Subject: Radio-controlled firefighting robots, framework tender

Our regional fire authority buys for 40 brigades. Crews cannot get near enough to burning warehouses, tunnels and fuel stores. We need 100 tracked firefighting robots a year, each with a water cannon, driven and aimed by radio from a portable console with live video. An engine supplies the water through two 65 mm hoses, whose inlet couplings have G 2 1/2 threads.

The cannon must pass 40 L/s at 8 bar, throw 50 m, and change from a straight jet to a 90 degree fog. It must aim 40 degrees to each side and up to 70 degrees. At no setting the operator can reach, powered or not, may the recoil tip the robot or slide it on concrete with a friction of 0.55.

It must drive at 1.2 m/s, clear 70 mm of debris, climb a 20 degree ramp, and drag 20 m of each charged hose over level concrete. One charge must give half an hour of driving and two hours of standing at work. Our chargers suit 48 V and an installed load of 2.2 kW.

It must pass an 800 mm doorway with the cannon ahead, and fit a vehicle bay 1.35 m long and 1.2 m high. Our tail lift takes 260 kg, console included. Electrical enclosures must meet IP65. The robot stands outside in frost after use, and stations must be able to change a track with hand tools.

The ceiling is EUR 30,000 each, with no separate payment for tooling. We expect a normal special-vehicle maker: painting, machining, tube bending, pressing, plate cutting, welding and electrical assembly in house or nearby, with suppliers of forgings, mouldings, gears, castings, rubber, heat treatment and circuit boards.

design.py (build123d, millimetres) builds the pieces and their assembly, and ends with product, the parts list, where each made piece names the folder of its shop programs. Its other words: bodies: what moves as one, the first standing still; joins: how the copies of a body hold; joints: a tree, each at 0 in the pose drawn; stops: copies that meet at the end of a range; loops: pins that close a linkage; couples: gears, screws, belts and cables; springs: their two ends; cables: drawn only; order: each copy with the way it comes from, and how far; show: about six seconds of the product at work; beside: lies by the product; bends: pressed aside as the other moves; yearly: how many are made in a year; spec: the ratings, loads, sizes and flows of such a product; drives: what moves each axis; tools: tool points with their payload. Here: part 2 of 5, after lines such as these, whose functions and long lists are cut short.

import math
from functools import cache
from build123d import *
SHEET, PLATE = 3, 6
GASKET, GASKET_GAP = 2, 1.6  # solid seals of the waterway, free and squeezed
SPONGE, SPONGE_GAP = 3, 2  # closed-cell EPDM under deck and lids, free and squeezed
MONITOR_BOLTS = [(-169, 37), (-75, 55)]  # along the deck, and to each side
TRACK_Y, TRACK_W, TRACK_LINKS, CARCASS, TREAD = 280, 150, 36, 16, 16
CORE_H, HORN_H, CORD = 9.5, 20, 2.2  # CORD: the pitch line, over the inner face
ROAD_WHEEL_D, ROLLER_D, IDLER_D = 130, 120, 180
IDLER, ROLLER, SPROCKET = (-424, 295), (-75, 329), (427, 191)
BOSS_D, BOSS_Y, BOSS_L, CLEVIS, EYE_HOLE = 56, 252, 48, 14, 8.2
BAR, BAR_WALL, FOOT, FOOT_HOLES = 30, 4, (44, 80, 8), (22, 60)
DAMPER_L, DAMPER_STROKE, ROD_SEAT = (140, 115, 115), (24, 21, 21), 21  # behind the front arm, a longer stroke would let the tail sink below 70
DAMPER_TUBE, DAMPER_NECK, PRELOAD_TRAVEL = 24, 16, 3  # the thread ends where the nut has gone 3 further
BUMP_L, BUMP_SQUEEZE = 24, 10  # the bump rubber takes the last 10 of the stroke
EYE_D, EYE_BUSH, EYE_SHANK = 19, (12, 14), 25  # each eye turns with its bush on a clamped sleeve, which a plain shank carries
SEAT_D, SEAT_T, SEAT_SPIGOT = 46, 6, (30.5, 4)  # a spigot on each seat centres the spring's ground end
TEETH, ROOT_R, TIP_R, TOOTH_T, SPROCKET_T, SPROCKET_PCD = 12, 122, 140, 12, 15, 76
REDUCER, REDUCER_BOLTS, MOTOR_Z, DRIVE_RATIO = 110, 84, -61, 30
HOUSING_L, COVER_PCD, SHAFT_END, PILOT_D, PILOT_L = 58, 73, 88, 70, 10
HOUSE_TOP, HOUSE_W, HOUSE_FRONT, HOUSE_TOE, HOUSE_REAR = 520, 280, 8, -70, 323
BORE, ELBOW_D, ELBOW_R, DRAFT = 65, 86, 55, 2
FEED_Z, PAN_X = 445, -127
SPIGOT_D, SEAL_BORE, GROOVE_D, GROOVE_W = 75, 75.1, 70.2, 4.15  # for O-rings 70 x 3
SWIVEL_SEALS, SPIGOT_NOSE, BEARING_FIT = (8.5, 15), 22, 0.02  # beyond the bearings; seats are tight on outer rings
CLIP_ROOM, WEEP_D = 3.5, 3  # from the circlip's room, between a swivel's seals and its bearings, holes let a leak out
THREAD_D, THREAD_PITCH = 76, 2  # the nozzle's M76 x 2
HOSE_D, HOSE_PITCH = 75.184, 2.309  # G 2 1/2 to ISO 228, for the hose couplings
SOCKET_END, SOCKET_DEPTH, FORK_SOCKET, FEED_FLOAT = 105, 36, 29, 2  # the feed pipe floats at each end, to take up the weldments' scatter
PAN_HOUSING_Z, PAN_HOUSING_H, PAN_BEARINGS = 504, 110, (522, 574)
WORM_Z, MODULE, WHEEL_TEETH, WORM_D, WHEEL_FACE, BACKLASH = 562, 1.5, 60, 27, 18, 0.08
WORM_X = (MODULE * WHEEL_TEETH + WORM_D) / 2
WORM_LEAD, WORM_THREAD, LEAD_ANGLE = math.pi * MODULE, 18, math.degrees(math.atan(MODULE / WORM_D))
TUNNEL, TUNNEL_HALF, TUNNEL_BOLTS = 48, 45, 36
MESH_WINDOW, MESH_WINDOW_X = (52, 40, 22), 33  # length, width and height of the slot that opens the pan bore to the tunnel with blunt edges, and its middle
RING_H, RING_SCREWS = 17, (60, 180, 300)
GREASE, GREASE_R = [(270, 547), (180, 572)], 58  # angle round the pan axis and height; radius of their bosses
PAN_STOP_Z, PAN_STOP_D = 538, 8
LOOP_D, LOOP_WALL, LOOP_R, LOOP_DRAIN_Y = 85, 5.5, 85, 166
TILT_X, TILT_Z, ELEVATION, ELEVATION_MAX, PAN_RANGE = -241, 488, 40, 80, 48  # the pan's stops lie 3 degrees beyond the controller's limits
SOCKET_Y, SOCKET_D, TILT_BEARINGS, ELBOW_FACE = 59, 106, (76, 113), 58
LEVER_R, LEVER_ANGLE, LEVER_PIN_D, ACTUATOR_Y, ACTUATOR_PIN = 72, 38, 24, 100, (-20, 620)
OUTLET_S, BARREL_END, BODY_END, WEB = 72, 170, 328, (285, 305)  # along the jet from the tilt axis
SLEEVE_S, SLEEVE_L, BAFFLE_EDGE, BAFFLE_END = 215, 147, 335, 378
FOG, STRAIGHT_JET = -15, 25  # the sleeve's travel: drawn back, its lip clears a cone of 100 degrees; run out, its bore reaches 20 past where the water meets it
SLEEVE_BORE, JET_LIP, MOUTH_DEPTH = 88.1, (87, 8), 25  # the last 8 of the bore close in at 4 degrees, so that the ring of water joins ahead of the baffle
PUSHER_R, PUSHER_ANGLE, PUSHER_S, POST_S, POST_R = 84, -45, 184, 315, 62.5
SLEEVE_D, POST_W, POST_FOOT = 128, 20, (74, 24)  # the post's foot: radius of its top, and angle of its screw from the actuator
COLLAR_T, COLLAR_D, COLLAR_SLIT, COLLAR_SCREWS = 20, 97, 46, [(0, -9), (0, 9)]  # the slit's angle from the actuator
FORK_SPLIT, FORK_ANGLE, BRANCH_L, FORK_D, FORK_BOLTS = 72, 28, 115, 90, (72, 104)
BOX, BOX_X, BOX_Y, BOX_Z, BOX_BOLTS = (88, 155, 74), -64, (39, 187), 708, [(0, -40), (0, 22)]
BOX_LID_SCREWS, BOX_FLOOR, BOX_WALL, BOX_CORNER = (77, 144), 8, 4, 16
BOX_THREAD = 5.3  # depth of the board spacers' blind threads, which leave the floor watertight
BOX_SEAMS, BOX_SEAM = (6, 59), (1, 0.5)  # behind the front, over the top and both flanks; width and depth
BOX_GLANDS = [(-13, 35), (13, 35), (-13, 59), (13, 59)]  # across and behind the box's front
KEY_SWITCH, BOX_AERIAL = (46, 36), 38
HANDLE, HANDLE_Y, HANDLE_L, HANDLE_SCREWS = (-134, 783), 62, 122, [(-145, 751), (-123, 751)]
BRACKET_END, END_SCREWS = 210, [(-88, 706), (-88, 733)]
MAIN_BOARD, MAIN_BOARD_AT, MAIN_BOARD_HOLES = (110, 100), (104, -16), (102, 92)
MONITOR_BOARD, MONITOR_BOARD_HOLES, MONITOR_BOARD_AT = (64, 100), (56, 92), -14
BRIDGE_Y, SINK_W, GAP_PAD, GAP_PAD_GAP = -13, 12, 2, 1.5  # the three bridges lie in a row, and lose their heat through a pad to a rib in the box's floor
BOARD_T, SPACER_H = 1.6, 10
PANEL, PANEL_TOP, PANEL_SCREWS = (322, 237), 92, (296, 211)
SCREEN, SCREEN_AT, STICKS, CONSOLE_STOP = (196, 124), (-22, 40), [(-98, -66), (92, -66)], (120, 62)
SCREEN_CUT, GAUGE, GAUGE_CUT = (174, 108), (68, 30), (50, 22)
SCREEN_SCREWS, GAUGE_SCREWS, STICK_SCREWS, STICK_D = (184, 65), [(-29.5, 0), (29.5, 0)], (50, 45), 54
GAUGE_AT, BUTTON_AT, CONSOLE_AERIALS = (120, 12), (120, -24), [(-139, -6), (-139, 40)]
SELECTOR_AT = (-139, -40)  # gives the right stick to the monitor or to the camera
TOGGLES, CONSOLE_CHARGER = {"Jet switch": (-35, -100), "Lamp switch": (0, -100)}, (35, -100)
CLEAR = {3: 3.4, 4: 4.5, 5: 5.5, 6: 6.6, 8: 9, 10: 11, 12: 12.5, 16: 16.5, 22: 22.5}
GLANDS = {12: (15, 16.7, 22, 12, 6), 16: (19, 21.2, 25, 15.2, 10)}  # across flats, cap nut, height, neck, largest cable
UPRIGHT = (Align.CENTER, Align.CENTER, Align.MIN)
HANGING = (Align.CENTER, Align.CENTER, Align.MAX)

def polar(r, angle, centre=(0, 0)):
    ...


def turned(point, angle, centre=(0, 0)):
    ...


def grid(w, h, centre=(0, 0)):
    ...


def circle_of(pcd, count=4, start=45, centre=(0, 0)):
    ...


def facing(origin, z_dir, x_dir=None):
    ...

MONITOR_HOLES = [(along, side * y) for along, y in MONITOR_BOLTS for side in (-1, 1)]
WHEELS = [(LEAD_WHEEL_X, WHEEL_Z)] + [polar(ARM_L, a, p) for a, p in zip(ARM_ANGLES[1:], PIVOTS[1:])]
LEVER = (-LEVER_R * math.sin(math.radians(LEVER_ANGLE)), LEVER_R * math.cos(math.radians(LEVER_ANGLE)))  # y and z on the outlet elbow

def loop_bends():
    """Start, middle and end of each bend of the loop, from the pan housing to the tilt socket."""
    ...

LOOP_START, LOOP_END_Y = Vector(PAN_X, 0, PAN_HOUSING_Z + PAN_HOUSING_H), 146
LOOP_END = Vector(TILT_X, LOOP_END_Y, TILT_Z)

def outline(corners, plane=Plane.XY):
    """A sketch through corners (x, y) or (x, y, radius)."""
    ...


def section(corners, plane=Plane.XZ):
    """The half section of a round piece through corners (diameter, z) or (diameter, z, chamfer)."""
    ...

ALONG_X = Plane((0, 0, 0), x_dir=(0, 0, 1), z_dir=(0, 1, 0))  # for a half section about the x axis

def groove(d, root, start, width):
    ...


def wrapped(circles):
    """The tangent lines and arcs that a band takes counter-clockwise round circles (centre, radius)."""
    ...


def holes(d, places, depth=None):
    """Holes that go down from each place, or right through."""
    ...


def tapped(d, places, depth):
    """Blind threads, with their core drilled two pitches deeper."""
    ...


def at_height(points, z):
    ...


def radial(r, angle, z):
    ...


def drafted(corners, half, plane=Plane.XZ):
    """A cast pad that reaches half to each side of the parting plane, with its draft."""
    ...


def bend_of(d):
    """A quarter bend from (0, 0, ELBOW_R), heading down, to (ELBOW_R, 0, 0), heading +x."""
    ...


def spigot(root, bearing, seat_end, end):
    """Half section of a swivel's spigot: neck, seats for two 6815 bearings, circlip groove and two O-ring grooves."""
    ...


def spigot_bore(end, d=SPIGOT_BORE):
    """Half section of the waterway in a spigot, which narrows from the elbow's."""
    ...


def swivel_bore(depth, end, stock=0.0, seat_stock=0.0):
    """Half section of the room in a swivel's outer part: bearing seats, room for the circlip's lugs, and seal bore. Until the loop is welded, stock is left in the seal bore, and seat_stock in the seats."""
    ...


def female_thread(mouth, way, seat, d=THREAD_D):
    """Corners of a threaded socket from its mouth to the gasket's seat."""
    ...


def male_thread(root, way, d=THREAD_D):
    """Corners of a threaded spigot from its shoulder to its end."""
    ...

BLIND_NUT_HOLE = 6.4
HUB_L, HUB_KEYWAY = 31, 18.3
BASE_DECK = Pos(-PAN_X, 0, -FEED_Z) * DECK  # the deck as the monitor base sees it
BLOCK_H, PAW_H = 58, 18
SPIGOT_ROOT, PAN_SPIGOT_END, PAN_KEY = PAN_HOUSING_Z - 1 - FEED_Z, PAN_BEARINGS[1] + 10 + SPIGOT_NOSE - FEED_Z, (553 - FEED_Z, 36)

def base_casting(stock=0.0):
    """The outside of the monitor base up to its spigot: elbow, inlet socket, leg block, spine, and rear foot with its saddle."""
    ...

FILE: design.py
def make_monitor_base():
    """z is the pan axis and x the feed pipe's."""
    mouth = SOCKET_END - SOCKET_DEPTH
    with BuildPart() as part:
        add(base_casting())
        revolve(section(spigot(SPIGOT_ROOT, PAN_BEARINGS[0] - FEED_Z, PAN_BEARINGS[1] + 10 - FEED_Z, PAN_SPIGOT_END)), Axis.Z)
        add(bend_of(BORE), mode=Mode.SUBTRACT)
        revolve(section(spigot_bore(PAN_SPIGOT_END)), Axis.Z, mode=Mode.SUBTRACT)
        revolve(section([(0, ELBOW_R), (BORE, ELBOW_R), (BORE, mouth), (SEAL_BORE, mouth), (SEAL_BORE, SOCKET_END - 1.5), (SEAL_BORE + 3, SOCKET_END), (0, SOCKET_END)], ALONG_X), Axis.X, mode=Mode.SUBTRACT)
        with BuildSketch(Plane.YZ.offset(SPIGOT_D / 2 - 2.2)):
            with Locations((0, PAN_KEY[0])):
                SlotOverall(PAN_KEY[1], 8, rotation=90)
        extrude(amount=4, mode=Mode.SUBTRACT)
        for place in base_bolts():
            with Locations(place):
                Cone(11.2, 5.5, 5.7, align=UPRIGHT, rotation=(180, 0, 0), mode=Mode.SUBTRACT)
                Cone(11.2, 13.7, 2.5, align=UPRIGHT, mode=Mode.SUBTRACT)
            holes(CLEAR[10], [place], BLOCK_H + 2)
    return part.part


def base_bolts():
    return [BASE_DECK * Pos(along, y, (BLOCK_H if along == MONITOR_BOLTS[0][0] else PAW_H) - 2.5) for along, y in MONITOR_HOLES]


def make_swivel_ring():  # holds a swivel together against the water's pressure
    with BuildPart() as part:
        revolve(section([(80.4, 0, 0.5), (94.9, 0, 0.5), (94.9, RING_H, 0.8), (90, RING_H), (90, RING_H - 1), (80.4, RING_H - 1, 0.4)]), Axis.Z)
        holes(6, [radial(48, a, RING_H / 2) for a in RING_SCREWS], 10)
    return part.part


def involute_gap():
    """Corners of one gap between the worm wheel's teeth, as (radius, angle from the gap's middle)."""
    pitch_r, pressure = MODULE * WHEEL_TEETH / 2, math.radians(20)
    rolled = lambda r: math.tan(a := math.acos(pitch_r * math.cos(pressure) / r)) - a
    half = lambda r: math.degrees((WORM_LEAD / 2 + BACKLASH) / 2 / pitch_r + rolled(r) - rolled(pitch_r))
    return [(r, half(r)) for r in (pitch_r - 1.25 * MODULE, pitch_r, pitch_r + MODULE)]


WHEEL_L, WHEEL_BORE = PAN_BEARINGS[1] - PAN_BEARINGS[0] - 10, SPIGOT_D + 0.08
WHEEL_MID, WHEEL_KEYWAY = WORM_Z - PAN_BEARINGS[0] - 10, SPIGOT_D / 2 + 2.1
WHEEL_TIP, STOP_FLANGE = MODULE * (WHEEL_TEETH + 2), [PAN_STOP_Z - PAN_BEARINGS[0] - 10 + way * 5 for way in (-1, 1)]


def stop_sector():
    """The gap in the worm wheel's flange in which the housing's stop screw runs."""
    flank = lambda r, side: turned((r, side * PAN_STOP_D / 2), 180 + side * PAN_RANGE)
    with BuildSketch() as sketch:
        add(outline([flank(30, -1), flank(56, -1), (-80, 0), flank(56, 1), flank(30, 1)]))
        Circle(41, mode=Mode.SUBTRACT)
        Circle(48.8, mode=Mode.INTERSECT)
        fillet([v for v in sketch.vertices() if abs(v.Y) > 20], 2.05)
    return sketch.sketch


def make_worm_wheel():
    flank, rim = involute_gap(), []
    twist = math.degrees(WHEEL_FACE * math.tan(math.radians(LEAD_ANGLE)) / (MODULE * WHEEL_TEETH / 2))
    for z, turn in ((WHEEL_MID - WHEEL_FACE / 2, -twist / 2), (WHEEL_MID + WHEEL_FACE / 2, twist / 2)):
        flanks = [[(*polar(r, k * 360 / WHEEL_TEETH + turn + way * a), z) for r, a in flank[::way]] for k in range(WHEEL_TEETH) for way in (-1, 1)]
        rim.append(Wire([e for a, b in zip(flanks, flanks[1:] + flanks[:1]) for e in (Edge.make_three_point_arc(*a), Edge.make_line(a[-1], b[0]))]))
    with BuildPart() as part:
        add(Solid.make_loft(rim, ruled=True))
        revolve(section([(0, 0), (84, 0, 0.5), *groove(84, WHEEL_TIP, STOP_FLANGE[0], 10), (84, WHEEL_L, 0.5), (0, WHEEL_L)]), Axis.Z)
        extrude(stop_sector(), STOP_FLANGE[1] + 0.5, mode=Mode.SUBTRACT)
        holes(WHEEL_BORE, [(0, 0)])
        Box(WHEEL_KEYWAY, 8, WHEEL_L, align=(Align.MIN, Align.CENTER, Align.MIN), mode=Mode.SUBTRACT)
    return part.part


WORM_ENDS, WORM_FLATS, WORM_FLAT = (-62, 80), (16, 24), 4  # motor end, knob end
WORM_NECK, WORM_SEAT, WORM_SHAFT = WORM_D - 2.5 * MODULE - 0.25, 12.01, 9.97  # the knob's end is ground for its lip seal


def worm_blank(stock=0.0):
    motor, knob = WORM_ENDS
    half = [(WORM_SEAT + stock, 42), (WORM_SEAT + stock, 32), (18, 32, 0.4), (18, 28), (WORM_NECK, 28, 0.5), (WORM_NECK, WORM_THREAD), (WORM_D + 2 * MODULE, WORM_THREAD, 2)]
    with BuildPart() as part:
        revolve(section([(0, motor), (WORM_SHAFT, motor, 0.5), (WORM_SHAFT, -42), *[(c[0], -c[1], *c[2:]) for c in half], *half[::-1], (WORM_SHAFT + stock, 42), (WORM_SHAFT + stock, knob, 0.5 + stock / 2), (0, knob)]), Axis.Z)
    return part.part


WORM_TIP = WORM_LEAD / 2 - 2.5 * MODULE * math.tan(math.radians(20))  # width of the thread's groove at its floor


def make_worm():  # single start, right hand
    floor, top = WORM_D / 2 - 1.25 * MODULE, WORM_D / 2 + MODULE + 0.5
    wide = WORM_TIP / 2 + (top - floor) * math.tan(math.radians(20))
    gap = outline([(floor, -WORM_TIP / 2), (top, -wide), (top, wide), (floor, WORM_TIP / 2)], Plane.XZ).faces()[0]
    turn = Solid.sweep(gap, Wire([Edge.make_helix(WORM_LEAD, WORM_LEAD, WORM_D / 2)]), is_frenet=True)
    with BuildPart() as part:
        add(worm_blank())
        for k in range(-5, 5):
            add(Pos(0, 0, k * WORM_LEAD) * turn, mode=Mode.SUBTRACT)
        for end, length in zip(WORM_ENDS, WORM_FLATS):
            with Locations((WORM_FLAT + 2, 0, end - math.copysign(length / 2, end))):
                Box(4, 12, length, mode=Mode.SUBTRACT)
    return part.part


CAP_SPIGOT, CAP_DEPTH = 31.9, 2.9  # leaves the worm 0.1 of end float
WORM_SEAL, WORM_SEAL_Z = (10, 18, 4), -0.5  # double-lip seal in the cap: bore, outside, width, and its place
FACE_GROOVE = (34.8, 39.4, 1.15)  # inside, outside and depth, for an O-ring 35 x 1.5 under the cap and under the motor


def face_groove():
    add(ring(*FACE_GROOVE), mode=Mode.SUBTRACT)


def make_worm_cap():
    with BuildPart() as part:
        extrude(outline([(*grid(TUNNEL - 2, TUNNEL - 2)[k], 5) for k in (0, 1, 3, 2)]), 6)
        Cylinder(CAP_SPIGOT / 2, CAP_DEPTH, align=HANGING)
        holes(WORM_SEAL[0] + 2, [(0, 0)])
        holes(WORM_SEAL[1] - 0.1, [(0, 0, WORM_SEAL_Z + WORM_SEAL[2])], 10)
        face_groove()
        holes(26, [Pos(0, 0, -CAP_DEPTH) * Rot(180, 0, 0)], 2)
        holes(CLEAR[4], grid(TUNNEL_BOLTS, TUNNEL_BOLTS))
    return part.part


KNOB_FLATS, KNOB_HEAD = 34, (16, 34)


def knob_blank():
    neck, end = KNOB_HEAD
    return round_part([(10.2, 0, 0.4), (26, 0, 0.5), (26, neck), (38, neck, 2), (38, end, 2.5), (0, end), (0, 29), (10.2, 29)])


def make_hand_knob():  # six flats, for a wet glove or a spanner
    with BuildPart() as part:
        add(knob_blank())
        hexagon(KNOB_FLATS, 0, KNOB_HEAD[1], Mode.INTERSECT)
        holes(5, [radial(13, 0, 10)], 9)
    return part.part


def pan_housing_casting(stock=0.0):
    """The outside of the pan housing: banded sleeve, neck, worm tunnel and the bosses of the grease nipples."""
    z = WORM_Z - PAN_HOUSING_Z
    with BuildPart() as part:
        revolve(section([(0, 0), (114, 0), (114, 17), (110, 19), (110, 85), (114, 87), (114, 90), (111, 92), (111, 94), (114, 96), (114, 99), (LOOP_D, 104), (LOOP_D, PAN_HOUSING_H), (0, PAN_HOUSING_H)]), Axis.Z)
        drafted([(*grid(TUNNEL + 3, TUNNEL + 3, (WORM_X, z))[k], 7) for k in (0, 1, 3, 2)], TUNNEL_HALF + stock)
        with Locations(*[radial(GREASE_R, a, height - PAN_HOUSING_Z) for a, height in GREASE]):
            Cone(9.5, 6, 6, align=HANGING)
    return part.part


PAN_WEEPS = [radial(55, a, PAN_BEARINGS[1] + 10 - PAN_HOUSING_Z + CLIP_ROOM / 2) for a in (70, 125)]
TILT_WEEP = radial(52, 90, TILT_BEARINGS[1] + 10 - SOCKET_Y + CLIP_ROOM / 2)


def make_pan_housing():
    z = WORM_Z - PAN_HOUSING_Z
    ends = [facing((WORM_X, side * TUNNEL_HALF, z), (0, side, 0), (1, 0, 0)) for side in (-1, 1)]
    with BuildPart() as part:
        add(pan_housing_casting())
        revolve(section(swivel_bore(PAN_BEARINGS[1] + 10 - PAN_HOUSING_Z, PAN_HOUSING_H)), Axis.Z, mode=Mode.SUBTRACT)
        holes(32 - BEARING_FIT, ends[:1], 2 * TUNNEL_HALF)
        with BuildSketch(Plane.XY.offset(z)):
            with Locations((MESH_WINDOW_X, 0)):
                SlotOverall(*MESH_WINDOW[:2], rotation=90)
        extrude(amount=MESH_WINDOW[2] / 2, both=True, mode=Mode.SUBTRACT)
        tapped(4, [end * Pos(*p) for end in ends for p in grid(TUNNEL_BOLTS, TUNNEL_BOLTS)], 7)
        holes(CLEAR[6], [radial(57, a, PAN_BEARINGS[0] - RING_H / 2 - PAN_HOUSING_Z) for a in RING_SCREWS], 11)
        holes(6, [radial(GREASE_R, a, height - PAN_HOUSING_Z) for a, height in GREASE], 12)
        holes(PAN_STOP_D, [radial(55, 180, PAN_STOP_Z - PAN_HOUSING_Z)], 9)
        holes(WEEP_D, PAN_WEEPS, 11)
    return part.part


def loop_path(k):
    """One of the loop's three bends, with its straight ends."""
    bends = loop_bends()
    seams = [LOOP_START, *[(a[2] + b[0]) / 2 for a, b in zip(bends, bends[1:])], LOOP_END]
    return [Edge.make_line(seams[k], bends[k][0]), Edge.make_three_point_arc(*bends[k]), Edge.make_line(bends[k][2], seams[k + 1])]


def loop_place(k):
    """Each bend is a cast elbow that starts along its own x and turns toward its y."""
    lead, _, tail = loop_path(k)
    return facing(lead @ 0, (lead % 0).cross(tail % 0), lead % 0)


def elbow_path(k):
    return Wire([loop_place(k).inverse() * edge for edge in loop_path(k)])


def elbow(k, d):
    with BuildPart() as part:
        with BuildSketch(Plane.YZ):
            Circle(d / 2)
        sweep(path=elbow_path(k))
    return part.part


def loop_bend(k, drains=()):
    with BuildPart() as part:
        add(elbow(k, LOOP_D))
        add(elbow(k, LOOP_D - 2 * LOOP_WALL), mode=Mode.SUBTRACT)
        for place in drains:
            holes(18, [loop_place(k).inverse() * place], 22)
    return part.part


LOOP_DRAIN = facing((TILT_X, LOOP_DRAIN_Y, TILT_Z - LOOP_D / 2 - 14), (0, 0, -1))


def make_riser_bend():
    return loop_bend(0)


def make_side_bend():
    return loop_bend(1)


def make_return_bend():
    return loop_bend(2, [LOOP_DRAIN])


def make_tilt_socket(stock=0.0):
    length = LOOP_END_Y - SOCKET_Y
    with BuildPart() as part:
        revolve(section([(0, 0), (SOCKET_D, 0, 1), (SOCKET_D, 18), (104, 19), (104, 66), (LOOP_D, 81), (LOOP_D, length), (0, length)]), Axis.Z)
        revolve(section(swivel_bore(TILT_BEARINGS[1] + 10 - SOCKET_Y, length, stock, seat_stock=stock)), Axis.Z, mode=Mode.SUBTRACT)
        holes(CLEAR[6], [radial(SOCKET_D / 2, a, RING_H / 2) for a in RING_SCREWS], 7)
        holes(WEEP_D, [TILT_WEEP], 8)
    return part.part


def make_stop_lug():
    """Stands on the tilt socket, whose axis is the origin. The lever pin comes to rest along x, against the lug's straight edge."""
    edge = LEVER_PIN_D / 2
    with BuildPart() as part:
        extrude(outline([(30, edge), (LEVER_R + 7, edge, 2), (LEVER_R + 7, edge + 13, 6), (30, edge + 30)]), PLATE)
        holes(SOCKET_D + 0.2, [(0, 0)])
    return part.part


def tilt_spacer(bore, outside):
    """The inner and the outer one are faced to one length, so that both bearings share the water's thrust."""
    length = TILT_BEARINGS[1] - TILT_BEARINGS[0] - 10
    return round_part([(bore, 0, 0.4), (outside, 0, 0.4), (outside, length, 0.4), (bore, length, 0.4)])


def make_tilt_spacer():
    return tilt_spacer(SPIGOT_D + 0.2, 83)


def make_outer_spacer():
    return tilt_spacer(89.5, 94.8)


TILT_SPIGOT_END = TILT_BEARINGS[1] + 10 + SPIGOT_NOSE


def outlet_casting(stock=0.0):
    """The outside of the outlet elbow between its two machined ends, with the lever's lug."""
    with BuildPart() as part:
        add(bend_of(ELBOW_D))
        revolve(section([(0, ELBOW_R), (ELBOW_D, ELBOW_R), (ELBOW_D, OUTLET_S), (0, OUTLET_S)]), Axis.Z)
        revolve(section([(0, ELBOW_R), (ELBOW_D, ELBOW_R), (ELBOW_D, ELBOW_FACE), (0, ELBOW_FACE)], ALONG_X), Axis.X)
        lug = outline([(28, LEVER[1] - 19, 5), (ELBOW_FACE + 5, LEVER[1] - 19), (ELBOW_FACE + 5, LEVER[1] + 14), (28, LEVER[1] + 14, 5)], Plane.XZ)
        extrude(lug, -LEVER[0] + 12, taper=DRAFT)
        if not stock:
            split(bisect_by=Plane.YZ.offset(ELBOW_FACE), keep=Keep.BOTTOM)
    return part.part


def make_outlet_elbow():
    """x is the tilt axis and z the jet's."""
    with BuildPart() as part:
        add(outlet_casting())
        revolve(section(spigot(ELBOW_FACE, TILT_BEARINGS[0], TILT_BEARINGS[1] + 10, TILT_SPIGOT_END), ALONG_X), Axis.X)
        revolve(section([(0, OUTLET_S), *male_thread(OUTLET_S, 1), (0, OUTLET_S + 18)]), Axis.Z)
        add(bend_of(BORE), mode=Mode.SUBTRACT)
        holes(BORE, [(0, 0, OUTLET_S + 18)], OUTLET_S + 18 - ELBOW_R)
        revolve(section(spigot_bore(TILT_SPIGOT_END), ALONG_X), Axis.X, mode=Mode.SUBTRACT)
        tapped(8, [facing((ELBOW_FACE, *LEVER), (1, 0, 0))], 21)
    return part.part


PIN_SHOULDER = ACTUATOR_Y - CLEVIS / 2 - ELBOW_FACE


def make_lever_pin():
    with BuildPart() as part:
        revolve(section([(8.4, 0), (LEVER_PIN_D, 0, 0.5), (LEVER_PIN_D, 11), (18, PIN_SHOULDER - 6), (18, PIN_SHOULDER, 0.5), (11.95, PIN_SHOULDER), (11.95, PIN_SHOULDER + CLEVIS, 0.4), (8.4, PIN_SHOULDER + CLEVIS)]), Axis.Z)
    return part.part


# ---- Nozzle: z is measured from the tilt axis -------------------------------------------------------------------------
FLUTES = [(OUTLET_S, OUTLET_S + 22, 8), (BARREL_END - 30, BARREL_END, 8)]  # two grip rings: from, to, number of flutes
FLUTE_D, FLUTE_R = 20, 56


def make_nozzle_barrel():
    (a, b, _), (c, d, _) = FLUTES
    with BuildPart() as part:
        revolve(section([(98, a, 1), (98, b), (84, b), (84, c), (98, c), (98, d, 1), *female_thread(d, -1, BORE), *female_thread(a, 1, BORE)[::-1]]), Axis.Z)
        for start, end, count in FLUTES:
            holes(FLUTE_D, at_height(circle_of(2 * FLUTE_R, count, 0), end), end - start)
    return part.part


def nozzle_windows():
    """Three windows between the vanes that carry the baffle."""
    with BuildSketch() as sketch:
        Circle(30.5)
        Circle(11, mode=Mode.SUBTRACT)
        with PolarLocations(20, 3):
            Rectangle(30, 5, mode=Mode.SUBTRACT)
        fillet(sketch.vertices(), 6.5)
    return sketch.sketch


NOZZLE_SEAL = 290  # one O-ring, in silicone grease


def nozzle_body_blank():
    nose = SLEEVE_S + SLEEVE_L - MOUTH_DEPTH - JET_LIP[1] + FOG - 1  # from here on it clears the sleeve's lip
    with BuildPart() as part:
        revolve(section([(62, BARREL_END - 18), *male_thread(BARREL_END, -1)[::-1], (87.9, BARREL_END, 1), *groove(87.9, 85, BARREL_END + COLLAR_T + 2, 3.15), *groove(87.9, 83.2, NOZZLE_SEAL, GROOVE_W),
                         (87.9, nose, 0.5), (JET_LIP[0] - 0.6, nose), (JET_LIP[0] - 0.6, BODY_END, 1), (74, BODY_END), (62, BODY_END - 6), (62, WEB[1]), (0, WEB[1]), (0, WEB[0] - 8), (62, WEB[0] - 8)]), Axis.Z)
    return part.part


def make_nozzle_body():
    with BuildPart() as part:
        add(nozzle_body_blank())
        extrude(Pos(0, 0, WEB[1]) * nozzle_windows(), -(WEB[1] - WEB[0] + 8), mode=Mode.SUBTRACT)
        tapped(10, [(0, 0, WEB[1])], 20)
    return part.part


COLLAR_TOP = radial(PUSHER_R - 15, 0, COLLAR_T / 2)
COLLAR_EAR = Rot(0, 0, COLLAR_SLIT) * facing((COLLAR_D / 2 + 9, 10, COLLAR_T / 2), (0, 1, 0))


def collar_outline():
    """A ring with the actuator's foot and the ears of its clamp screw."""
    with BuildSketch() as sketch:
        Circle(COLLAR_D / 2)
        add(outline([(40, -15), (PUSHER_R - 15, -15, 2), (PUSHER_R - 15, 15, 2), (40, 15)]))
        add(outline([(*turned(p, COLLAR_SLIT), 2) for p in ((40, -10), (COLLAR_D / 2 + 16, -10), (COLLAR_D / 2 + 16, 10), (40, 10))]))
        fillet([v for v in sketch.vertices() if abs(math.hypot(v.X, v.Y) - COLLAR_D / 2) < 0.01], 4.1)
    return sketch.sketch


def make_actuator_collar():
    """Carries the actuator. It is turned to its angle once the nozzle's threads are tight, and then clamped."""
    with BuildPart() as part:
        extrude(collar_outline(), COLLAR_T)
        holes(88, [(0, 0)])
        with Locations(polar(COLLAR_D / 2, COLLAR_SLIT)):
            Box(40, 4, 3 * COLLAR_T, rotation=(0, 0, COLLAR_SLIT), mode=Mode.SUBTRACT)
        tapped(5, [COLLAR_TOP * Pos(*p) for p in COLLAR_SCREWS], 13)
        holes(CLEAR[5], [COLLAR_EAR], 10)
        holes(5, [COLLAR_EAR], 20)
    return part.part


def make_nozzle_sleeve():
    s, end = SLEEVE_S, SLEEVE_S + SLEEVE_L
    floor = end - MOUTH_DEPTH
    with BuildPart() as part:
        revolve(section([(SLEEVE_BORE, s, 1.5), (106, s, 1.5), (106, s + 42), (124, s + 57), (124, s + 64), (SLEEVE_D, s + 65), (SLEEVE_D, end - 17), (134, end - 16), (134, end, 1.5),
                         (123, end), (120, floor, 3), (JET_LIP[0], floor), (SLEEVE_BORE, floor - JET_LIP[1])]), Axis.Z)
        with Locations(radial(POST_R, 0, POST_S)):
            Box(24, 40, 5, align=UPRIGHT, mode=Mode.SUBTRACT)
        tapped(8, [radial(POST_R, 0, POST_S)], 13)
        tapped(5, [radial(SLEEVE_D / 2, POST_FOOT[1], POST_S)], 12)
    return part.part


def make_baffle():
    with BuildPart() as part:
        revolve(section([(10.5, WEB[1]), (20, WEB[1]), (20, BAFFLE_EDGE - 22), (72, BAFFLE_EDGE), (72, BAFFLE_END, 3), (26, BAFFLE_END), (26, BAFFLE_END + 3, 0.8), (10.5, BAFFLE_END + 3)]), Axis.Z)
    return part.part


POST_L = PUSHER_R - 6 - POST_R


def post_outline():
    """A block on the sleeve's pad, with a foot that follows the sleeve's outside."""
    top, angle = POST_FOOT
    with BuildSketch() as sketch:
        add(outline([(55, -11), (POST_R + POST_L, -11, 2), (POST_R + POST_L, 11, 2), (*turned((top, -7), angle), 10), (*turned((top, 8), angle), 2), turned((55, 8), angle)]))
        add(Circle(SLEEVE_D / 2, mode=Mode.PRIVATE) & Rectangle(2 * POST_R, SLEEVE_D, mode=Mode.PRIVATE), mode=Mode.SUBTRACT)
    return sketch.sketch


def make_sleeve_post():
    with BuildPart() as part:
        extrude(post_outline(), POST_W)
        holes(8.4, [radial(POST_R + POST_L, 0, POST_W / 2)], POST_L)
        holes(CLEAR[5], [radial(*POST_FOOT, POST_W / 2)], POST_L)
    return part.part


def make_waterway_gasket():
    with BuildPart() as part:
        Cylinder(THREAD_D / 2 - 1, GASKET)
        holes(BORE, [(0, 0)])
    return part.part


def make_coupling_seal():
    with BuildPart() as part:
        Cylinder(73.5 / 2, GASKET)
        holes(CHAMBER_D - 1, [(0, 0)])
    return part.part


# ---- Feed pipe and inlet ----------------------------------------------------------------------------------------------
FEED_ENDS = (PAN_X + SOCKET_END - SOCKET_DEPTH + FEED_FLOAT, HOUSE_REAR + FORK_SOCKET - FEED_FLOAT)
FEED_L = FEED_ENDS[1] - FEED_ENDS[0]
FEED_SEALS = (5, 13)


def make_feed_pipe():  # floats on O-rings between the monitor base and the fork; its short lands let it lie 0.8 degrees askew
    land = SPIGOT_D - 0.2
    end = [(land, 0, 1), *[c for z in FEED_SEALS for c in groove(land, GROOVE_D, z, GROOVE_W)], *groove(land, 73, 20, 20), (76, 41)]
    with BuildPart() as part:
        revolve(section([(BORE, 0), *end, *[(c[0], FEED_L - c[1], *c[2:]) for c in end[::-1]], (BORE, FEED_L)]), Axis.Z)
    return part.part


BRANCHES = [facing((FORK_SPLIT, 0, 0), (*polar(1, side * FORK_ANGLE), 0), (0, 0, 1)) for side in (-1, 1)]  # z runs along each branch
FORK_FLANGE, FORK_SEAT, FORK_BEAD, CHAMBER_D = 12, 44.5, 56, 68
SENSOR = facing((38, FORK_D / 2 + 5, 0), (0, 1, 0))
FORK_PADS = [branch * radial(FORK_D / 2 + 4, -45 * side, z) for branch, side in zip(BRANCHES, (-1, 1)) for z in (52, 98)]
DRAIN, DRAIN_L = facing((FORK_SPLIT + 25, 0, -FORK_D / 2 - 10), (0, 0, -1)), 26


def fork_shape(trunk, branch, start, end):
    """Three round arms that meet in a ball."""
    with BuildPart() as part:
        revolve(section([(0, start), (trunk, start), (trunk, FORK_SPLIT), (0, FORK_SPLIT)], ALONG_X), Axis.X)
        with Locations((FORK_SPLIT, 0, 0)):
            Sphere(max(trunk, branch) / 2 + 1.5, rotation=(0, 90, 0))
        for place, shade in zip(BRANCHES, (0, 0.05)):
            with Locations(place):
                Cylinder(branch / 2 + shade, end, align=UPRIGHT, rotation=(0, 0, 90))
    return part.part


def fork_casting(stock=0.0):
    """The outside of the fork, with its flange, the bosses of drain and pressure sensor, and the bosses and pads on its branches."""
    w, h = FORK_BOLTS[0] / 2 + 16, FORK_BOLTS[1] / 2 + 11
    with BuildPart() as part:
        add(fork_shape(FORK_D - 2, FORK_D, 0, BRANCH_L))
        drafted([(-stock - 3, -w), (FORK_FLANGE + 4.5, -w), (FORK_FLANGE + 4.5, w), (-stock - 3, w)], h, Plane.XY)
        for place in BRANCHES:
            with Locations(*[place * Pos(0, 0, z) * Rot(0, 90, 0) for z in (52, 88)]):
                Cone(11, 8.5, FORK_D / 2 + 7, align=UPRIGHT)
        revolve(section([(0, FORK_BEAD - 5), (FORK_D - 3, FORK_BEAD - 5), (FORK_D + 4, FORK_BEAD - 1.5), (FORK_D + 4, FORK_BEAD + 1.5), (FORK_D - 3, FORK_BEAD + 5), (0, FORK_BEAD + 5)], ALONG_X), Axis.X)
        with Locations((DRAIN.position.X, 0, 0)):
            Cone(11, 15, -DRAIN.position.Z, align=HANGING)
        with Locations(SENSOR):
            Cylinder(12, 14, align=HANGING)
        for pad in FORK_PADS:
            add(pad * Solid.make_loft([Wire.make_polygon([(x, y, z) for x, y in [grid(w, h)[k] for k in (0, 1, 3, 2)]]) for w, h, z in ((14, 12, 0), (16, 34, -10))], ruled=True))
        if not stock:
            split(bisect_by=Plane.YZ, keep=Keep.TOP)
    return part.part


def make_inlet_fork():
    """x runs along the trunk from the flange's face."""
    with BuildPart() as part:
        add(fork_casting())
        add(fork_shape(BORE + 1, CHAMBER_D, 0, BRANCH_L), mode=Mode.SUBTRACT)
        revolve(section([(0, 0), (SEAL_BORE + 3, 0), (SEAL_BORE, 1.5), (SEAL_BORE, FORK_SOCKET), (0, FORK_SOCKET)], ALONG_X), Axis.X, mode=Mode.SUBTRACT)
        for place in BRANCHES:
            revolve(place * section([(0, BRANCH_L), *female_thread(BRANCH_L, -1, 0, HOSE_D)]), Axis(place.position, Plane(place).z_dir), mode=Mode.SUBTRACT)
        holes(12, [DRAIN], DRAIN_L)
        holes(12, [SENSOR], 20)
        holes(6, FORK_PADS, 4)
        with Locations(*[pad * Pos(0, 0, -4) for pad in FORK_PADS]):
            Cone(0, 3, 1.8, align=HANGING, mode=Mode.SUBTRACT)
        for y, z in grid(*FORK_BOLTS):
            holes(CLEAR[8], [facing((FORK_FLANGE, y, z), (1, 0, 0))], FORK_FLANGE)
        with Locations(*[(FORK_FLANGE + 4, 0, side * (FORK_SEAT + 15)) for side in (-1, 1)]):
            Box(8, 140, 30, mode=Mode.SUBTRACT)
    return part.part


# ---- Control boxes and handle -----------------------------------------------------------------------------------------
BOX_ROOM = (BOX_WALL - BOX[1] / 2, BOX[1] / 2 - BOX_WALL)
SINK_Y, SINK_TOP = MONITOR_BOARD_AT + BRIDGE_Y, BOX_FLOOR + SPACER_H - GAP_PAD_GAP
BESIDE_SINK = [(BOX_ROOM[0], SINK_Y - SINK_W / 2), (SINK_Y + SINK_W / 2, BOX_ROOM[1])]


def box_pocket(low=BOX_ROOM[0], high=BOX_ROOM[1]):
    with BuildSketch() as sketch:
        with Locations((0, (low + high) / 2)):
            RectangleRounded(BOX[0] - 2 * BOX_WALL, high - low, BOX_CORNER)
    return sketch.sketch


def box_seam():
    depth = BOX_SEAM[1]
    with BuildSketch() as sketch:
        Rectangle(BOX[0] + 2, BOX[1] + 2)
        with Locations((0, -10 - depth)):
            RectangleRounded(BOX[0] - 2 * depth, BOX[1] + 20, 3, mode=Mode.SUBTRACT)
    return sketch.sketch


def control_box(glands, opening, opening_d, wells):
    """A milled box that opens to the rear: y is up and z runs rearward."""
    with BuildPart() as part:
        with BuildSketch():
            RectangleRounded(*BOX[:2], 3)
        extrude(amount=BOX[2])
        extrude(Pos(0, 0, SINK_TOP) * box_pocket(), BOX[2], mode=Mode.SUBTRACT)
        for well in wells:
            extrude(Pos(0, 0, BOX_FLOOR) * box_pocket(*well), SINK_TOP - BOX_FLOOR, mode=Mode.SUBTRACT)
        for z in BOX_SEAMS:
            extrude(Pos(0, 0, z) * box_seam(), BOX_SEAM[0], mode=Mode.SUBTRACT)
        tapped(4, at_height(grid(*BOX_LID_SCREWS), BOX[2]), 8.5)
        holes(CLEAR[6], BOX_BOLTS)
        tapped(3, at_height(grid(*MONITOR_BOARD_HOLES, (0, MONITOR_BOARD_AT)), BOX_FLOOR), BOX_THREAD)
        holes(12, [facing((x, -BOX[1] / 2, z), (0, -1, 0)) for x, z in glands], BOX_WALL + 1)
        holes(opening_d, [opening], BOX_WALL + 1)
    return part.part


KEY_PLACE = facing((-BOX[0] / 2, *KEY_SWITCH), (-1, 0, 0), (0, 1, 0))
AERIAL_PLACE = facing((0, BOX[1] / 2, BOX_AERIAL), (0, 1, 0), (1, 0, 0))


def make_driver_box():
    return control_box(BOX_GLANDS, KEY_PLACE, CLEAR[16], BESIDE_SINK)


def make_receiver_box():
    return control_box(BOX_GLANDS[:2], AERIAL_PLACE, CLEAR[6], [BOX_ROOM])


def make_box_lid():
    with BuildPart() as part:
        with BuildSketch():
            RectangleRounded(*BOX[:2], 3)
        extrude(amount=SHEET)
        holes(CLEAR[4], grid(*BOX_LID_SCREWS))
    return part.part


def make_lid_gasket():
    with BuildPart() as part:
        with BuildSketch():
            RectangleRounded(*BOX[:2], 3)
            add(box_pocket(), mode=Mode.SUBTRACT)
        extrude(amount=SPONGE)
        holes(CLEAR[4], grid(*BOX_LID_SCREWS))
    return part.part


def make_box_bracket():
    """x runs across the robot and y up."""
    with BuildPart() as part:
        extrude(outline([(18, 652, 6), (BRACKET_END, 652, 6), (BRACKET_END, 742), (18, 742, 6)]), PLATE)
        holes(6, [(y + u, BOX_Z + v) for y in BOX_Y for u, v in BOX_BOLTS])
    return part.part


def make_bracket_tab():
    with BuildPart() as part:
        extrude(outline([(-98, 694, 4), (BOX_X - PLATE, 694), (BOX_X - PLATE, 742), (-98, 742, 4)]), PLATE)
        holes(6, END_SCREWS)
    return part.part


def make_end_plate():
    with BuildPart() as part:
        extrude(outline([(-100, 690, 4), (-72, 690, 2), (-72, 747, 2), (-100, 747, 4)]), SHEET)
        holes(CLEAR[6], END_SCREWS)
    return part.part


def make_bracket_rib():
    """Stands on the loop, whose middle is the origin, and reaches back to the bracket."""
    with BuildPart() as part:
        extrude(outline([(20, -30), (BOX_X - PLATE - PAN_X, -30), (BOX_X - PLATE - PAN_X, 30), (20, 30)]), PLATE / 2, both=True)
        holes(LOOP_D + 0.4, [(0, 0)])
    return part.part


def make_actuator_lug():
    x, z = ACTUATOR_PIN
    with BuildPart() as part:
        extrude(outline([(BOX_X, 710), (BOX_X, 654), (x - 11, z + 24, 10), (x - 11, z - 11, 10), (x + 12, z - 11, 10), (x + 12, 660, 20), (BOX_X + 10, 710)]), PLATE)
        holes(EYE_HOLE, [ACTUATOR_PIN])
    return part.part


def make_handle_lug():
    x = HANDLE[0]
    with BuildPart() as part:
        extrude(outline([(x - 21, 725), (x + 21, 725), (x + 21, 761, 4), (x - 21, 761, 4)]), 8)
        holes(LOOP_D + 0.4, [(PAN_X, loop_bends()[0][0].Z + LOOP_R - 1.05)])
        holes(6, HANDLE_SCREWS)
    return part.part


def make_handle_plate():
    x, z = HANDLE
    with BuildPart() as part:
        extrude(outline([(x - 19, 742, 3), (x + 19, 742, 3), (x + 19, z + 19, 18), (x - 19, z + 19, 18)]), PLATE)
        holes(CLEAR[6], HANDLE_SCREWS)
        holes(CLEAR[8], [HANDLE])
    return part.part


def make_handle():
    with BuildPart() as part:
        revolve(section([(0, 0), (36, 0, 0.5), *[c for k in range(5) for c in groove(36, 30, 18 + 20 * k, 6)], (36, HANDLE_L, 2), (22, HANDLE_L, 0.5), (22, HANDLE_L - 50), (0, HANDLE_L - 50)]), Axis.Z)
        tapped(8, [Rot(180, 0, 0)], 18)
    return part.part


# ---- Boards and console panel -----------------------------------------------------------------------------------------
def board(size, pattern):
    with BuildPart() as part:
        Box(*size, BOARD_T, align=UPRIGHT)
        holes(3.2, grid(*pattern))
    return part.part


def make_main_board():
    return board(MAIN_BOARD, MAIN_BOARD_HOLES)

def make_monitor_board():
    return board(MONITOR_BOARD, MONITOR_BOARD_HOLES)


BEZEL_SCREWS = grid(*SCREEN_SCREWS, SCREEN_AT) + [turned(p, 0, GAUGE_AT) for p in GAUGE_SCREWS]


def make_console_panel():
    with BuildPart() as part:
        with BuildSketch():
            RectangleRounded(*PANEL, 20)
            with Locations(SCREEN_AT):
                RectangleRounded(*SCREEN_CUT, 2, mode=Mode.SUBTRACT)
            with Locations(GAUGE_AT):
                RectangleRounded(*GAUGE_CUT, 2, mode=Mode.SUBTRACT)
        extrude(amount=SHEET)
        holes(STICK_D + 0.5, STICKS)
        holes(CLEAR[3], [p for stick in STICKS for p in grid(*STICK_SCREWS, stick)])
        holes(CLEAR[12], [SELECTOR_AT, CONSOLE_CHARGER])
        holes(CLEAR[22], [CONSOLE_STOP])
        holes(CLEAR[16], [BUTTON_AT])
        holes(CLEAR[6], [*CONSOLE_AERIALS, *TOGGLES.values()])
        holes(CLEAR[4], grid(*PANEL_SCREWS))
        holes(3, BEZEL_SCREWS)
    return part.part


# ---- Standard parts ---------------------------------------------------------------------------------------------------
HEADS = {  # diameter and height of the head, size of the key
    "ISO4762": {3: (5.5, 3, 2.5), 4: (7, 4, 3), 5: (8.5, 5, 4), 6: (10, 6, 5), 8: (13, 8, 6), 10: (16, 10, 8)},
    "ISO7380": {3: (5.7, 1.65, 2), 4: (7.6, 2.2, 2.5), 5: (9.5, 2.75, 3), 6: (10.5, 3.3, 4), 8: (14, 4.4, 5)},
    "ISO10642": {10: (22.4, 6.2, 6)},
    "ISO4017": {8: (13, 5.3, 0), 10: (16, 6.4, 0)},
    "ISO4026": {5: (5, 0, 2.5)},
}


def hexagon(across, z, height, mode=Mode.ADD):
    with BuildSketch(Plane.XY.offset(z)) as sketch:
        RegularPolygon(across / 2, 6, major_radius=False)
    extrude(sketch.sketch, height, mode=mode)


def screw(standard, d, length):
    head, high, key = HEADS[standard][d]
    crown = {"ISO4762": [(d, 0), (head, 0), (head, high, high / 10), (0, high)],
             "ISO7380": [(d, 0), (head, 0), (head, high * 0.15), (head * 0.9, high * 0.4), (head * 0.68, high * 0.76), (key * 1.2, high), (0, high)],
             "ISO10642": [(d, -high), (head, 0), (0, 0)]}.get(standard, [(d, 0), (0, 0)])
    with BuildPart() as part:
        revolve(section([(0, -length), (d, -length, min(0.12 * d, 0.6)), *crown]), Axis.Z)
        if key:
            hexagon(key, crown[-1][1], -0.55 * max(high, 3 * (not high)), Mode.SUBTRACT)
        else:
            hexagon(head, 0, high)
    return part.part


def make_flange_screw():  # ISO 7380-2
    with BuildPart() as part:
        add(screw("ISO7380", 6, 12))
        revolve(section([(6, 0), (13.6, 0), (13.6, 1.2, 0.4), (6, 1.2)]), Axis.Z)
    return part.part


def nut(d, across, height, collar=0.0):
    with BuildPart() as part:
        hexagon(across, 0, height)
        if collar:
            Cylinder(across * 0.43, height + collar, align=UPRIGHT)
        holes(d, [(0, 0)])
    return part.part


def ring(bore, outside, width):
    with BuildPart() as part:
        Cylinder(outside / 2, width, align=UPRIGHT)
        holes(bore, [(0, 0)])
    return part.part


def round_part(corners):
    with BuildPart() as part:
        revolve(section(corners), Axis.Z)
    return part.part


def o_ring(bore, cord):
    with BuildPart() as part:
        Torus((bore + cord) / 2, cord / 2)
    return part.part


def circlip(bore, outside, width):
    with BuildPart() as part:
        add(ring(bore, outside, width))
        Box(outside, bore / 5, 10, align=(Align.MIN, Align.CENTER, Align.CENTER), mode=Mode.SUBTRACT)
    return part.part


def make_spigot_circlip():  # DIN 471 for a 75 mm shaft: 7 deep at its back, 8.4 at its lugs
    groove_r, back, lug = 36.05, 7, 8.4
    lugs = [polar(groove_r + lug / 2 - 0.1, a) for a in (-9, 9)]
    with BuildPart() as part:
        with BuildSketch():
            with Locations((-1.5, 0)):
                Circle(groove_r + back - 1.5)
            with Locations(*lugs):
                Circle(lug / 2)
            Circle(groove_r, mode=Mode.SUBTRACT)
            Rectangle(100, 6, align=(Align.MIN, Align.CENTER), mode=Mode.SUBTRACT)
        extrude(amount=2.5)
        holes(3, lugs)
    return part.part


def inner_ring(bore, outside, width):
    return round_part([(bore, 0, 1), (outside, 0), (outside, width), (bore, width, 1)])


def outer_ring(bore, land, outside, width):
    """With its two seals, which lie below the faces."""
    return round_part([(bore, 0.5), (land, 0.5), (land, 0), (outside, 0), (outside, width), (land, width), (land, width - 0.5), (bore, width - 0.5)])


def make_pivot_seal():  # V-ring; z = 0 is the face that its lip runs on
    return round_part([(35, -6), (44, -6), (44, -3.5), (39, -2.6), (46, -0.6), (45, 0.2), (35, -2.4)])


def key(length, height, cut=0):
    """A parallel key 8 wide that stands along z, with its underside on x = 0; cut squares off its upper end."""
    with BuildPart() as part:
        with BuildSketch(Plane.YZ):
            SlotOverall(length, 8, rotation=90)
        extrude(amount=height)
        if cut:
            split(bisect_by=Plane.XY.offset(length / 2 - cut), keep=Keep.BOTTOM)
    return part.part


def hex_spacer(across, length, d, stud=0):
    """Tapped at both ends, or with a stud underneath."""
    with BuildPart() as part:
        hexagon(across, 0, length)
        holes(d, [(0, 0, length)], 2.5 * d)
        if stud:
            Cylinder(d / 2, stud, align=HANGING)
        else:
            holes(d, [Rot(180, 0, 0)], 2.5 * d)
    return part.part


def gland(d):
    across, cap, high, neck, bore = GLANDS[d]
    with BuildPart() as part:
        revolve(section([(0, -8), (d, -8), (d, 0), (neck, 3.5), (neck, 5.5), (cap, 5.5), (cap, high - 5), (neck, high), (0, high)]), Axis.Z)
        hexagon(across, 0, 3.5)
        holes(bore, [(0, 0)])
    return part.part


def make_blind_nut():  # z = 0 is the sheet's inner face; the press makes the sheet flow into its shank
    return round_part([(5, -1.4), (BLIND_NUT_HOLE + 0.08, -1.4), (BLIND_NUT_HOLE + 0.08, 0), (8, 0), (8, 11, 1), (0, 11), (0, 8), (5, 8)])


def lead_plug():  # socket and cable plug, mated
    with BuildPart() as part:
        revolve(section([(0, -8), (12, -8), (12, 5), (16, 5), (16, 17), (14, 17), (14, 30), (9, 38), (0, 38)]), Axis.Z)
        hexagon(15, 0, 3.5)
    return part.part


def grommet(hole, bore, wall):
    return round_part([(bore, -wall - 2), (hole + 4, -wall - 2, 1), (hole + 4, -wall), (hole, -wall), (hole, 0), (hole + 6, 0), (hole + 6, 3, 1.5), (bore, 3)])


def make_tube_plug():
    with BuildPart() as part:
        with BuildSketch():
            RectangleRounded(BAR, BAR, 1)
        extrude(amount=2)
        Box(BAR - 2 * BAR_WALL + 0.04, BAR - 2 * BAR_WALL + 0.04, 12, align=HANGING)
    return part.part


def make_grease_nipple():
    with BuildPart() as part:
        revolve(section([(0, -5), (6, -5), (6, 3), (4.5, 3), (4.5, 6), (6.5, 7), (6.5, 9, 1), (0, 9)]), Axis.Z)
        hexagon(9, 0, 3)
    return part.part


# ---- Track, dampers and drives ----------------------------------------------------------------------------------------
def track_path(offset):
    wheels = [(SPROCKET, ROOT_R + CORE_H), (ROLLER, ROLLER_D / 2), (IDLER, IDLER_D / 2), (WHEELS[0], ROAD_WHEEL_D / 2), (WHEELS[2], ROAD_WHEEL_D / 2)]
    return wrapped([(centre, r + offset) for centre, r in wheels])


def make_track():
    """Rubber track: carcass with its centre seam, two rows of tread blocks, and steel cores with guide horns between the sprocket's pockets."""
    cords = track_path(CORD)
    first = cords.param_at_point((SPROCKET[0] + ROOT_R + CORE_H + CORD, SPROCKET[1], 0))
    stations = [(first + k / TRACK_LINKS / 2) % 1 for k in range(2 * TRACK_LINKS)]
    places = [facing(cords.position_at(s), (0, 0, 1), -cords.tangent_at(s)) * Pos(0, CARCASS / 2 - CORD, 0) for s in stations]  # y points out of the loop
    face, rows = CARCASS / 2, [(3, 30, 16, 3), (20, 44, 14, TREAD), (42, 42, 14, TREAD), (52, 32, 9, 11), (TRACK_W / 2 - 0.5, 24, 8, 6)]
    blocks = [Solid.make_loft([Wire.make_polygon([(-foot / 2, face - 4, side * z), (foot / 2, face - 4, side * z), (top / 2, face + high, side * z), (-top / 2, face + high, side * z)])
                               for z, foot, top, high in rows], ruled=True) for side in (-1, 1)]
    horns = outline([(-22, -face + 3), (22, -face + 3), (20, -face - HORN_H), (15.5, -face - HORN_H), (15, -face - CORE_H), (-15, -face - CORE_H), (-15.5, -face - HORN_H), (-20, -face - HORN_H)], ALONG_Z)
    core = Solid.extrude(horns.faces()[0].moved(Pos(-9, 0, 0)), (18, 0, 0))
    with BuildPart() as part:
        extrude(Face(track_path(CARCASS), [track_path(0)]), TRACK_W / 2, both=True)
        extrude(Face(track_path(CARCASS + 1), [track_path(CARCASS - 1.5)]), 1, both=True, mode=Mode.SUBTRACT)
        with Locations(*[place * Pos(0, -face + 4, 0) for place in places[1::2]]):
            Box(46, 16, 16, mode=Mode.SUBTRACT)
        add([place * lump for place in places[::2] for lump in (*blocks, core)])
    return part.part


ALONG_Z = Plane((0, 0, 0), x_dir=(0, 0, 1), z_dir=(-1, 0, 0))


def damper_eye():
    """An eye about y, bored for its bush."""
    half = CLEVIS / 2 - 0.2
    revolve(section([(0, -half), (EYE_D, -half, 1), (EYE_D, half, 1), (0, half)], Plane.XY), Axis.Y)
    holes(EYE_BUSH[1], [Rot(90, 0, 0)])


TUBE_GAP = [stroke + BUMP_L - BUMP_SQUEEZE for stroke in DAMPER_STROKE]  # from the lower spring seat to the tube's end
ROD_GUIDE, PISTON = 5, 6


def damper_body(k):
    """From the top eye along z: neck and threaded tube."""
    end = DAMPER_L[k] - ROD_SEAT - TUBE_GAP[k]
    floor = end - ROD_GUIDE - PISTON - DAMPER_STROKE[k] - 2
    with BuildPart() as part:
        revolve(section([(0, 6), (11, 6), (11, DAMPER_NECK), (DAMPER_TUBE, DAMPER_NECK), (DAMPER_TUBE, end), (8.1, end), (8.1, end - ROD_GUIDE), (16, end - ROD_GUIDE), (16, floor), (0, floor)]), Axis.Z)
        damper_eye()
    return part.part


def make_preload_nut():
    spigot_d, high = SEAT_SPIGOT
    with BuildPart() as part:
        revolve(section([(DAMPER_TUBE, 0), (SEAT_D, 0, 1), (SEAT_D, SEAT_T), (spigot_d, SEAT_T), (spigot_d, SEAT_T + high, 0.8), (DAMPER_TUBE, SEAT_T + high)]), Axis.Z)
        holes(6, at_height(circle_of(SEAT_D, 8), SEAT_T / 2), SEAT_T / 2)
    return part.part


def make_damper_rod(k=1):
    """From the lower eye along z: spring seat with its spigot, rod and piston."""
    seat, (spigot_d, high), piston = ROD_SEAT, SEAT_SPIGOT, ROD_SEAT + TUBE_GAP[k] + ROD_GUIDE
    with BuildPart() as part:
        revolve(section([(0, 6), (11, 6), (11, seat - 4), (SEAT_D, seat - 4, 1.5), (SEAT_D, seat), (spigot_d, seat), (spigot_d, seat + high, 0.8), (DAMPER_TUBE, seat + high), (DAMPER_TUBE, seat),
                         (8, seat), (8, piston), (15.9, piston), (15.9, piston + PISTON), (0, piston + PISTON)]), Axis.Z)
        damper_eye()
    return part.part


def make_bump_rubber():
    return round_part([(8, 0), (DAMPER_TUBE, 0), (DAMPER_TUBE, BUMP_L, 2), (8, BUMP_L)])


EYE_THREAD = 11


def make_eye_bolt():  # ISO 7379
    with BuildPart() as part:
        revolve(section([(0, -EYE_SHANK - EYE_THREAD), (6, -EYE_SHANK - EYE_THREAD, 0.6), (6, -EYE_SHANK), (7.97, -EYE_SHANK, 0.4), (7.97, 0), (13, 0), (13, 5.5, 0.6), (0, 5.5)]), Axis.Z)
        hexagon(4, 5.5, -3.3, Mode.SUBTRACT)
    return part.part


def make_flange_nut():  # DIN 6926
    with BuildPart() as part:
        add(nut(6, 10, 7, 2))
        revolve(section([(6, 0), (14.2, 0), (14.2, 1.1), (9.5, 2), (6, 2)]), Axis.Z)
    return part.part


MOTOR_FACE, MOTOR_L, BRAKE_L, MOTOR_BOLTS, BRAKE_PCD = 90, 158, 43, 86, 90


def make_reducer():  # z = 0 is the hull's outer face and the input points to -x
    with BuildPart() as part:
        with BuildSketch(Plane.XY.offset(-PLATE)):
            RectangleRounded(REDUCER, REDUCER, 10)
        extrude(amount=-REDUCER)
        with Locations(Pos(-REDUCER / 2, 0, MOTOR_Z) * Rot(0, -90, 0)):
            Cylinder(42, MOTOR_FACE - REDUCER / 2, align=UPRIGHT)
        with BuildSketch(Plane.YZ.offset(-MOTOR_FACE)):
            with Locations((0, MOTOR_Z)):
                RectangleRounded(104, 104, 8)
        extrude(amount=14)
        revolve(section([(0, -PLATE), (PILOT_D, -PLATE), (PILOT_D, -PILOT_L - 0.5), (50.1, -PILOT_L - 0.5), (50.1, -24), (92, -24), (92, -98), (50.1, -98), (50.1, -PLATE - REDUCER), (0, -PLATE - REDUCER)]), Axis.Z, mode=Mode.SUBTRACT)
        revolve(Pos(0, 0, MOTOR_Z) * section([(0, -MOTOR_FACE), (34.1, -MOTOR_FACE), (34.1, -74), (44, -74), (44, -60), (34.1, -60), (34.1, -30), (0, -30)], ALONG_X), Axis((0, 0, MOTOR_Z), (1, 0, 0)), mode=Mode.SUBTRACT)
        holes(10, at_height(grid(REDUCER_BOLTS, REDUCER_BOLTS), -PLATE), 17)
        holes(6, [facing((-MOTOR_FACE, y, z), (-1, 0, 0)) for y, z in grid(MOTOR_BOLTS, MOTOR_BOLTS, (0, MOTOR_Z))], 14)
    return part.part


def make_reducer_output():
    with BuildPart() as part:
        revolve(section([(30, -PLATE - 1, 0.8), (50, -PLATE - 1), (50, -24.2), (90, -24.2), (90, MOTOR_Z + 18), (50, MOTOR_Z + 18), (50, -86), (64, -86), (64, -97.8), (50, -97.8), (50, -PLATE - REDUCER), (30, -PLATE - REDUCER)]), Axis.Z)
        Box(HUB_KEYWAY, 8, 300, align=(Align.MIN, Align.CENTER, Align.CENTER), mode=Mode.SUBTRACT)
    return part.part


def motor_shaft(z, length, mode):
    """A 19 mm shaft end with its driving flat."""
    with BuildSketch(Plane.XY.offset(z)) as sketch:
        Circle(9.5)
        with Locations((12, 0)):
            Rectangle(8, 20, mode=Mode.SUBTRACT)
    extrude(sketch.sketch, length, mode=mode)


def make_reducer_input():  # z = 0 is the motor's face
    with BuildPart() as part:
        revolve(section([(0, -2), (34, -2), (34, -16.2), (43.8, -16.2), (43.8, -29.8), (34, -29.8), (34, -56), (24, -62), (0, -62)]), Axis.Z)
        motor_shaft(0, -36, Mode.SUBTRACT)
    return part.part


def make_drive_motor():
    with BuildPart() as part:
        extrude(outline([(*grid(104, 104)[k], 8) for k in (0, 1, 3, 2)]), 10)
        revolve(section([(0, 10), (100, 10), *[c for k in range(8) for c in groove(100, 94, 26 + 14 * k, 6)], (100, MOTOR_L, 2), (0, MOTOR_L)]), Axis.Z)
        revolve(section([(0, 0), (20.1, 0), (20.1, 16), (60, 16), (60, MOTOR_L - 16), (20.1, MOTOR_L - 16), (20.1, MOTOR_L), (0, MOTOR_L)]), Axis.Z, mode=Mode.SUBTRACT)
        holes(CLEAR[6], at_height(grid(MOTOR_BOLTS, MOTOR_BOLTS), 10), 10)
        holes(5, at_height(circle_of(BRAKE_PCD, 3), MOTOR_L), 12)
    return part.part


def make_drive_rotor():
    with BuildPart() as part:
        revolve(section([(0, -1), (20, -1), (20, 16.2), (58, 16.2), (58, MOTOR_L - 16.2), (20, MOTOR_L - 16.2), (20, MOTOR_L + 24), (0, MOTOR_L + 24)]), Axis.Z)
        motor_shaft(-1, -35, Mode.ADD)
    return part.part


RELEASE_R = 77  # the release cable's distance from the brake's axis
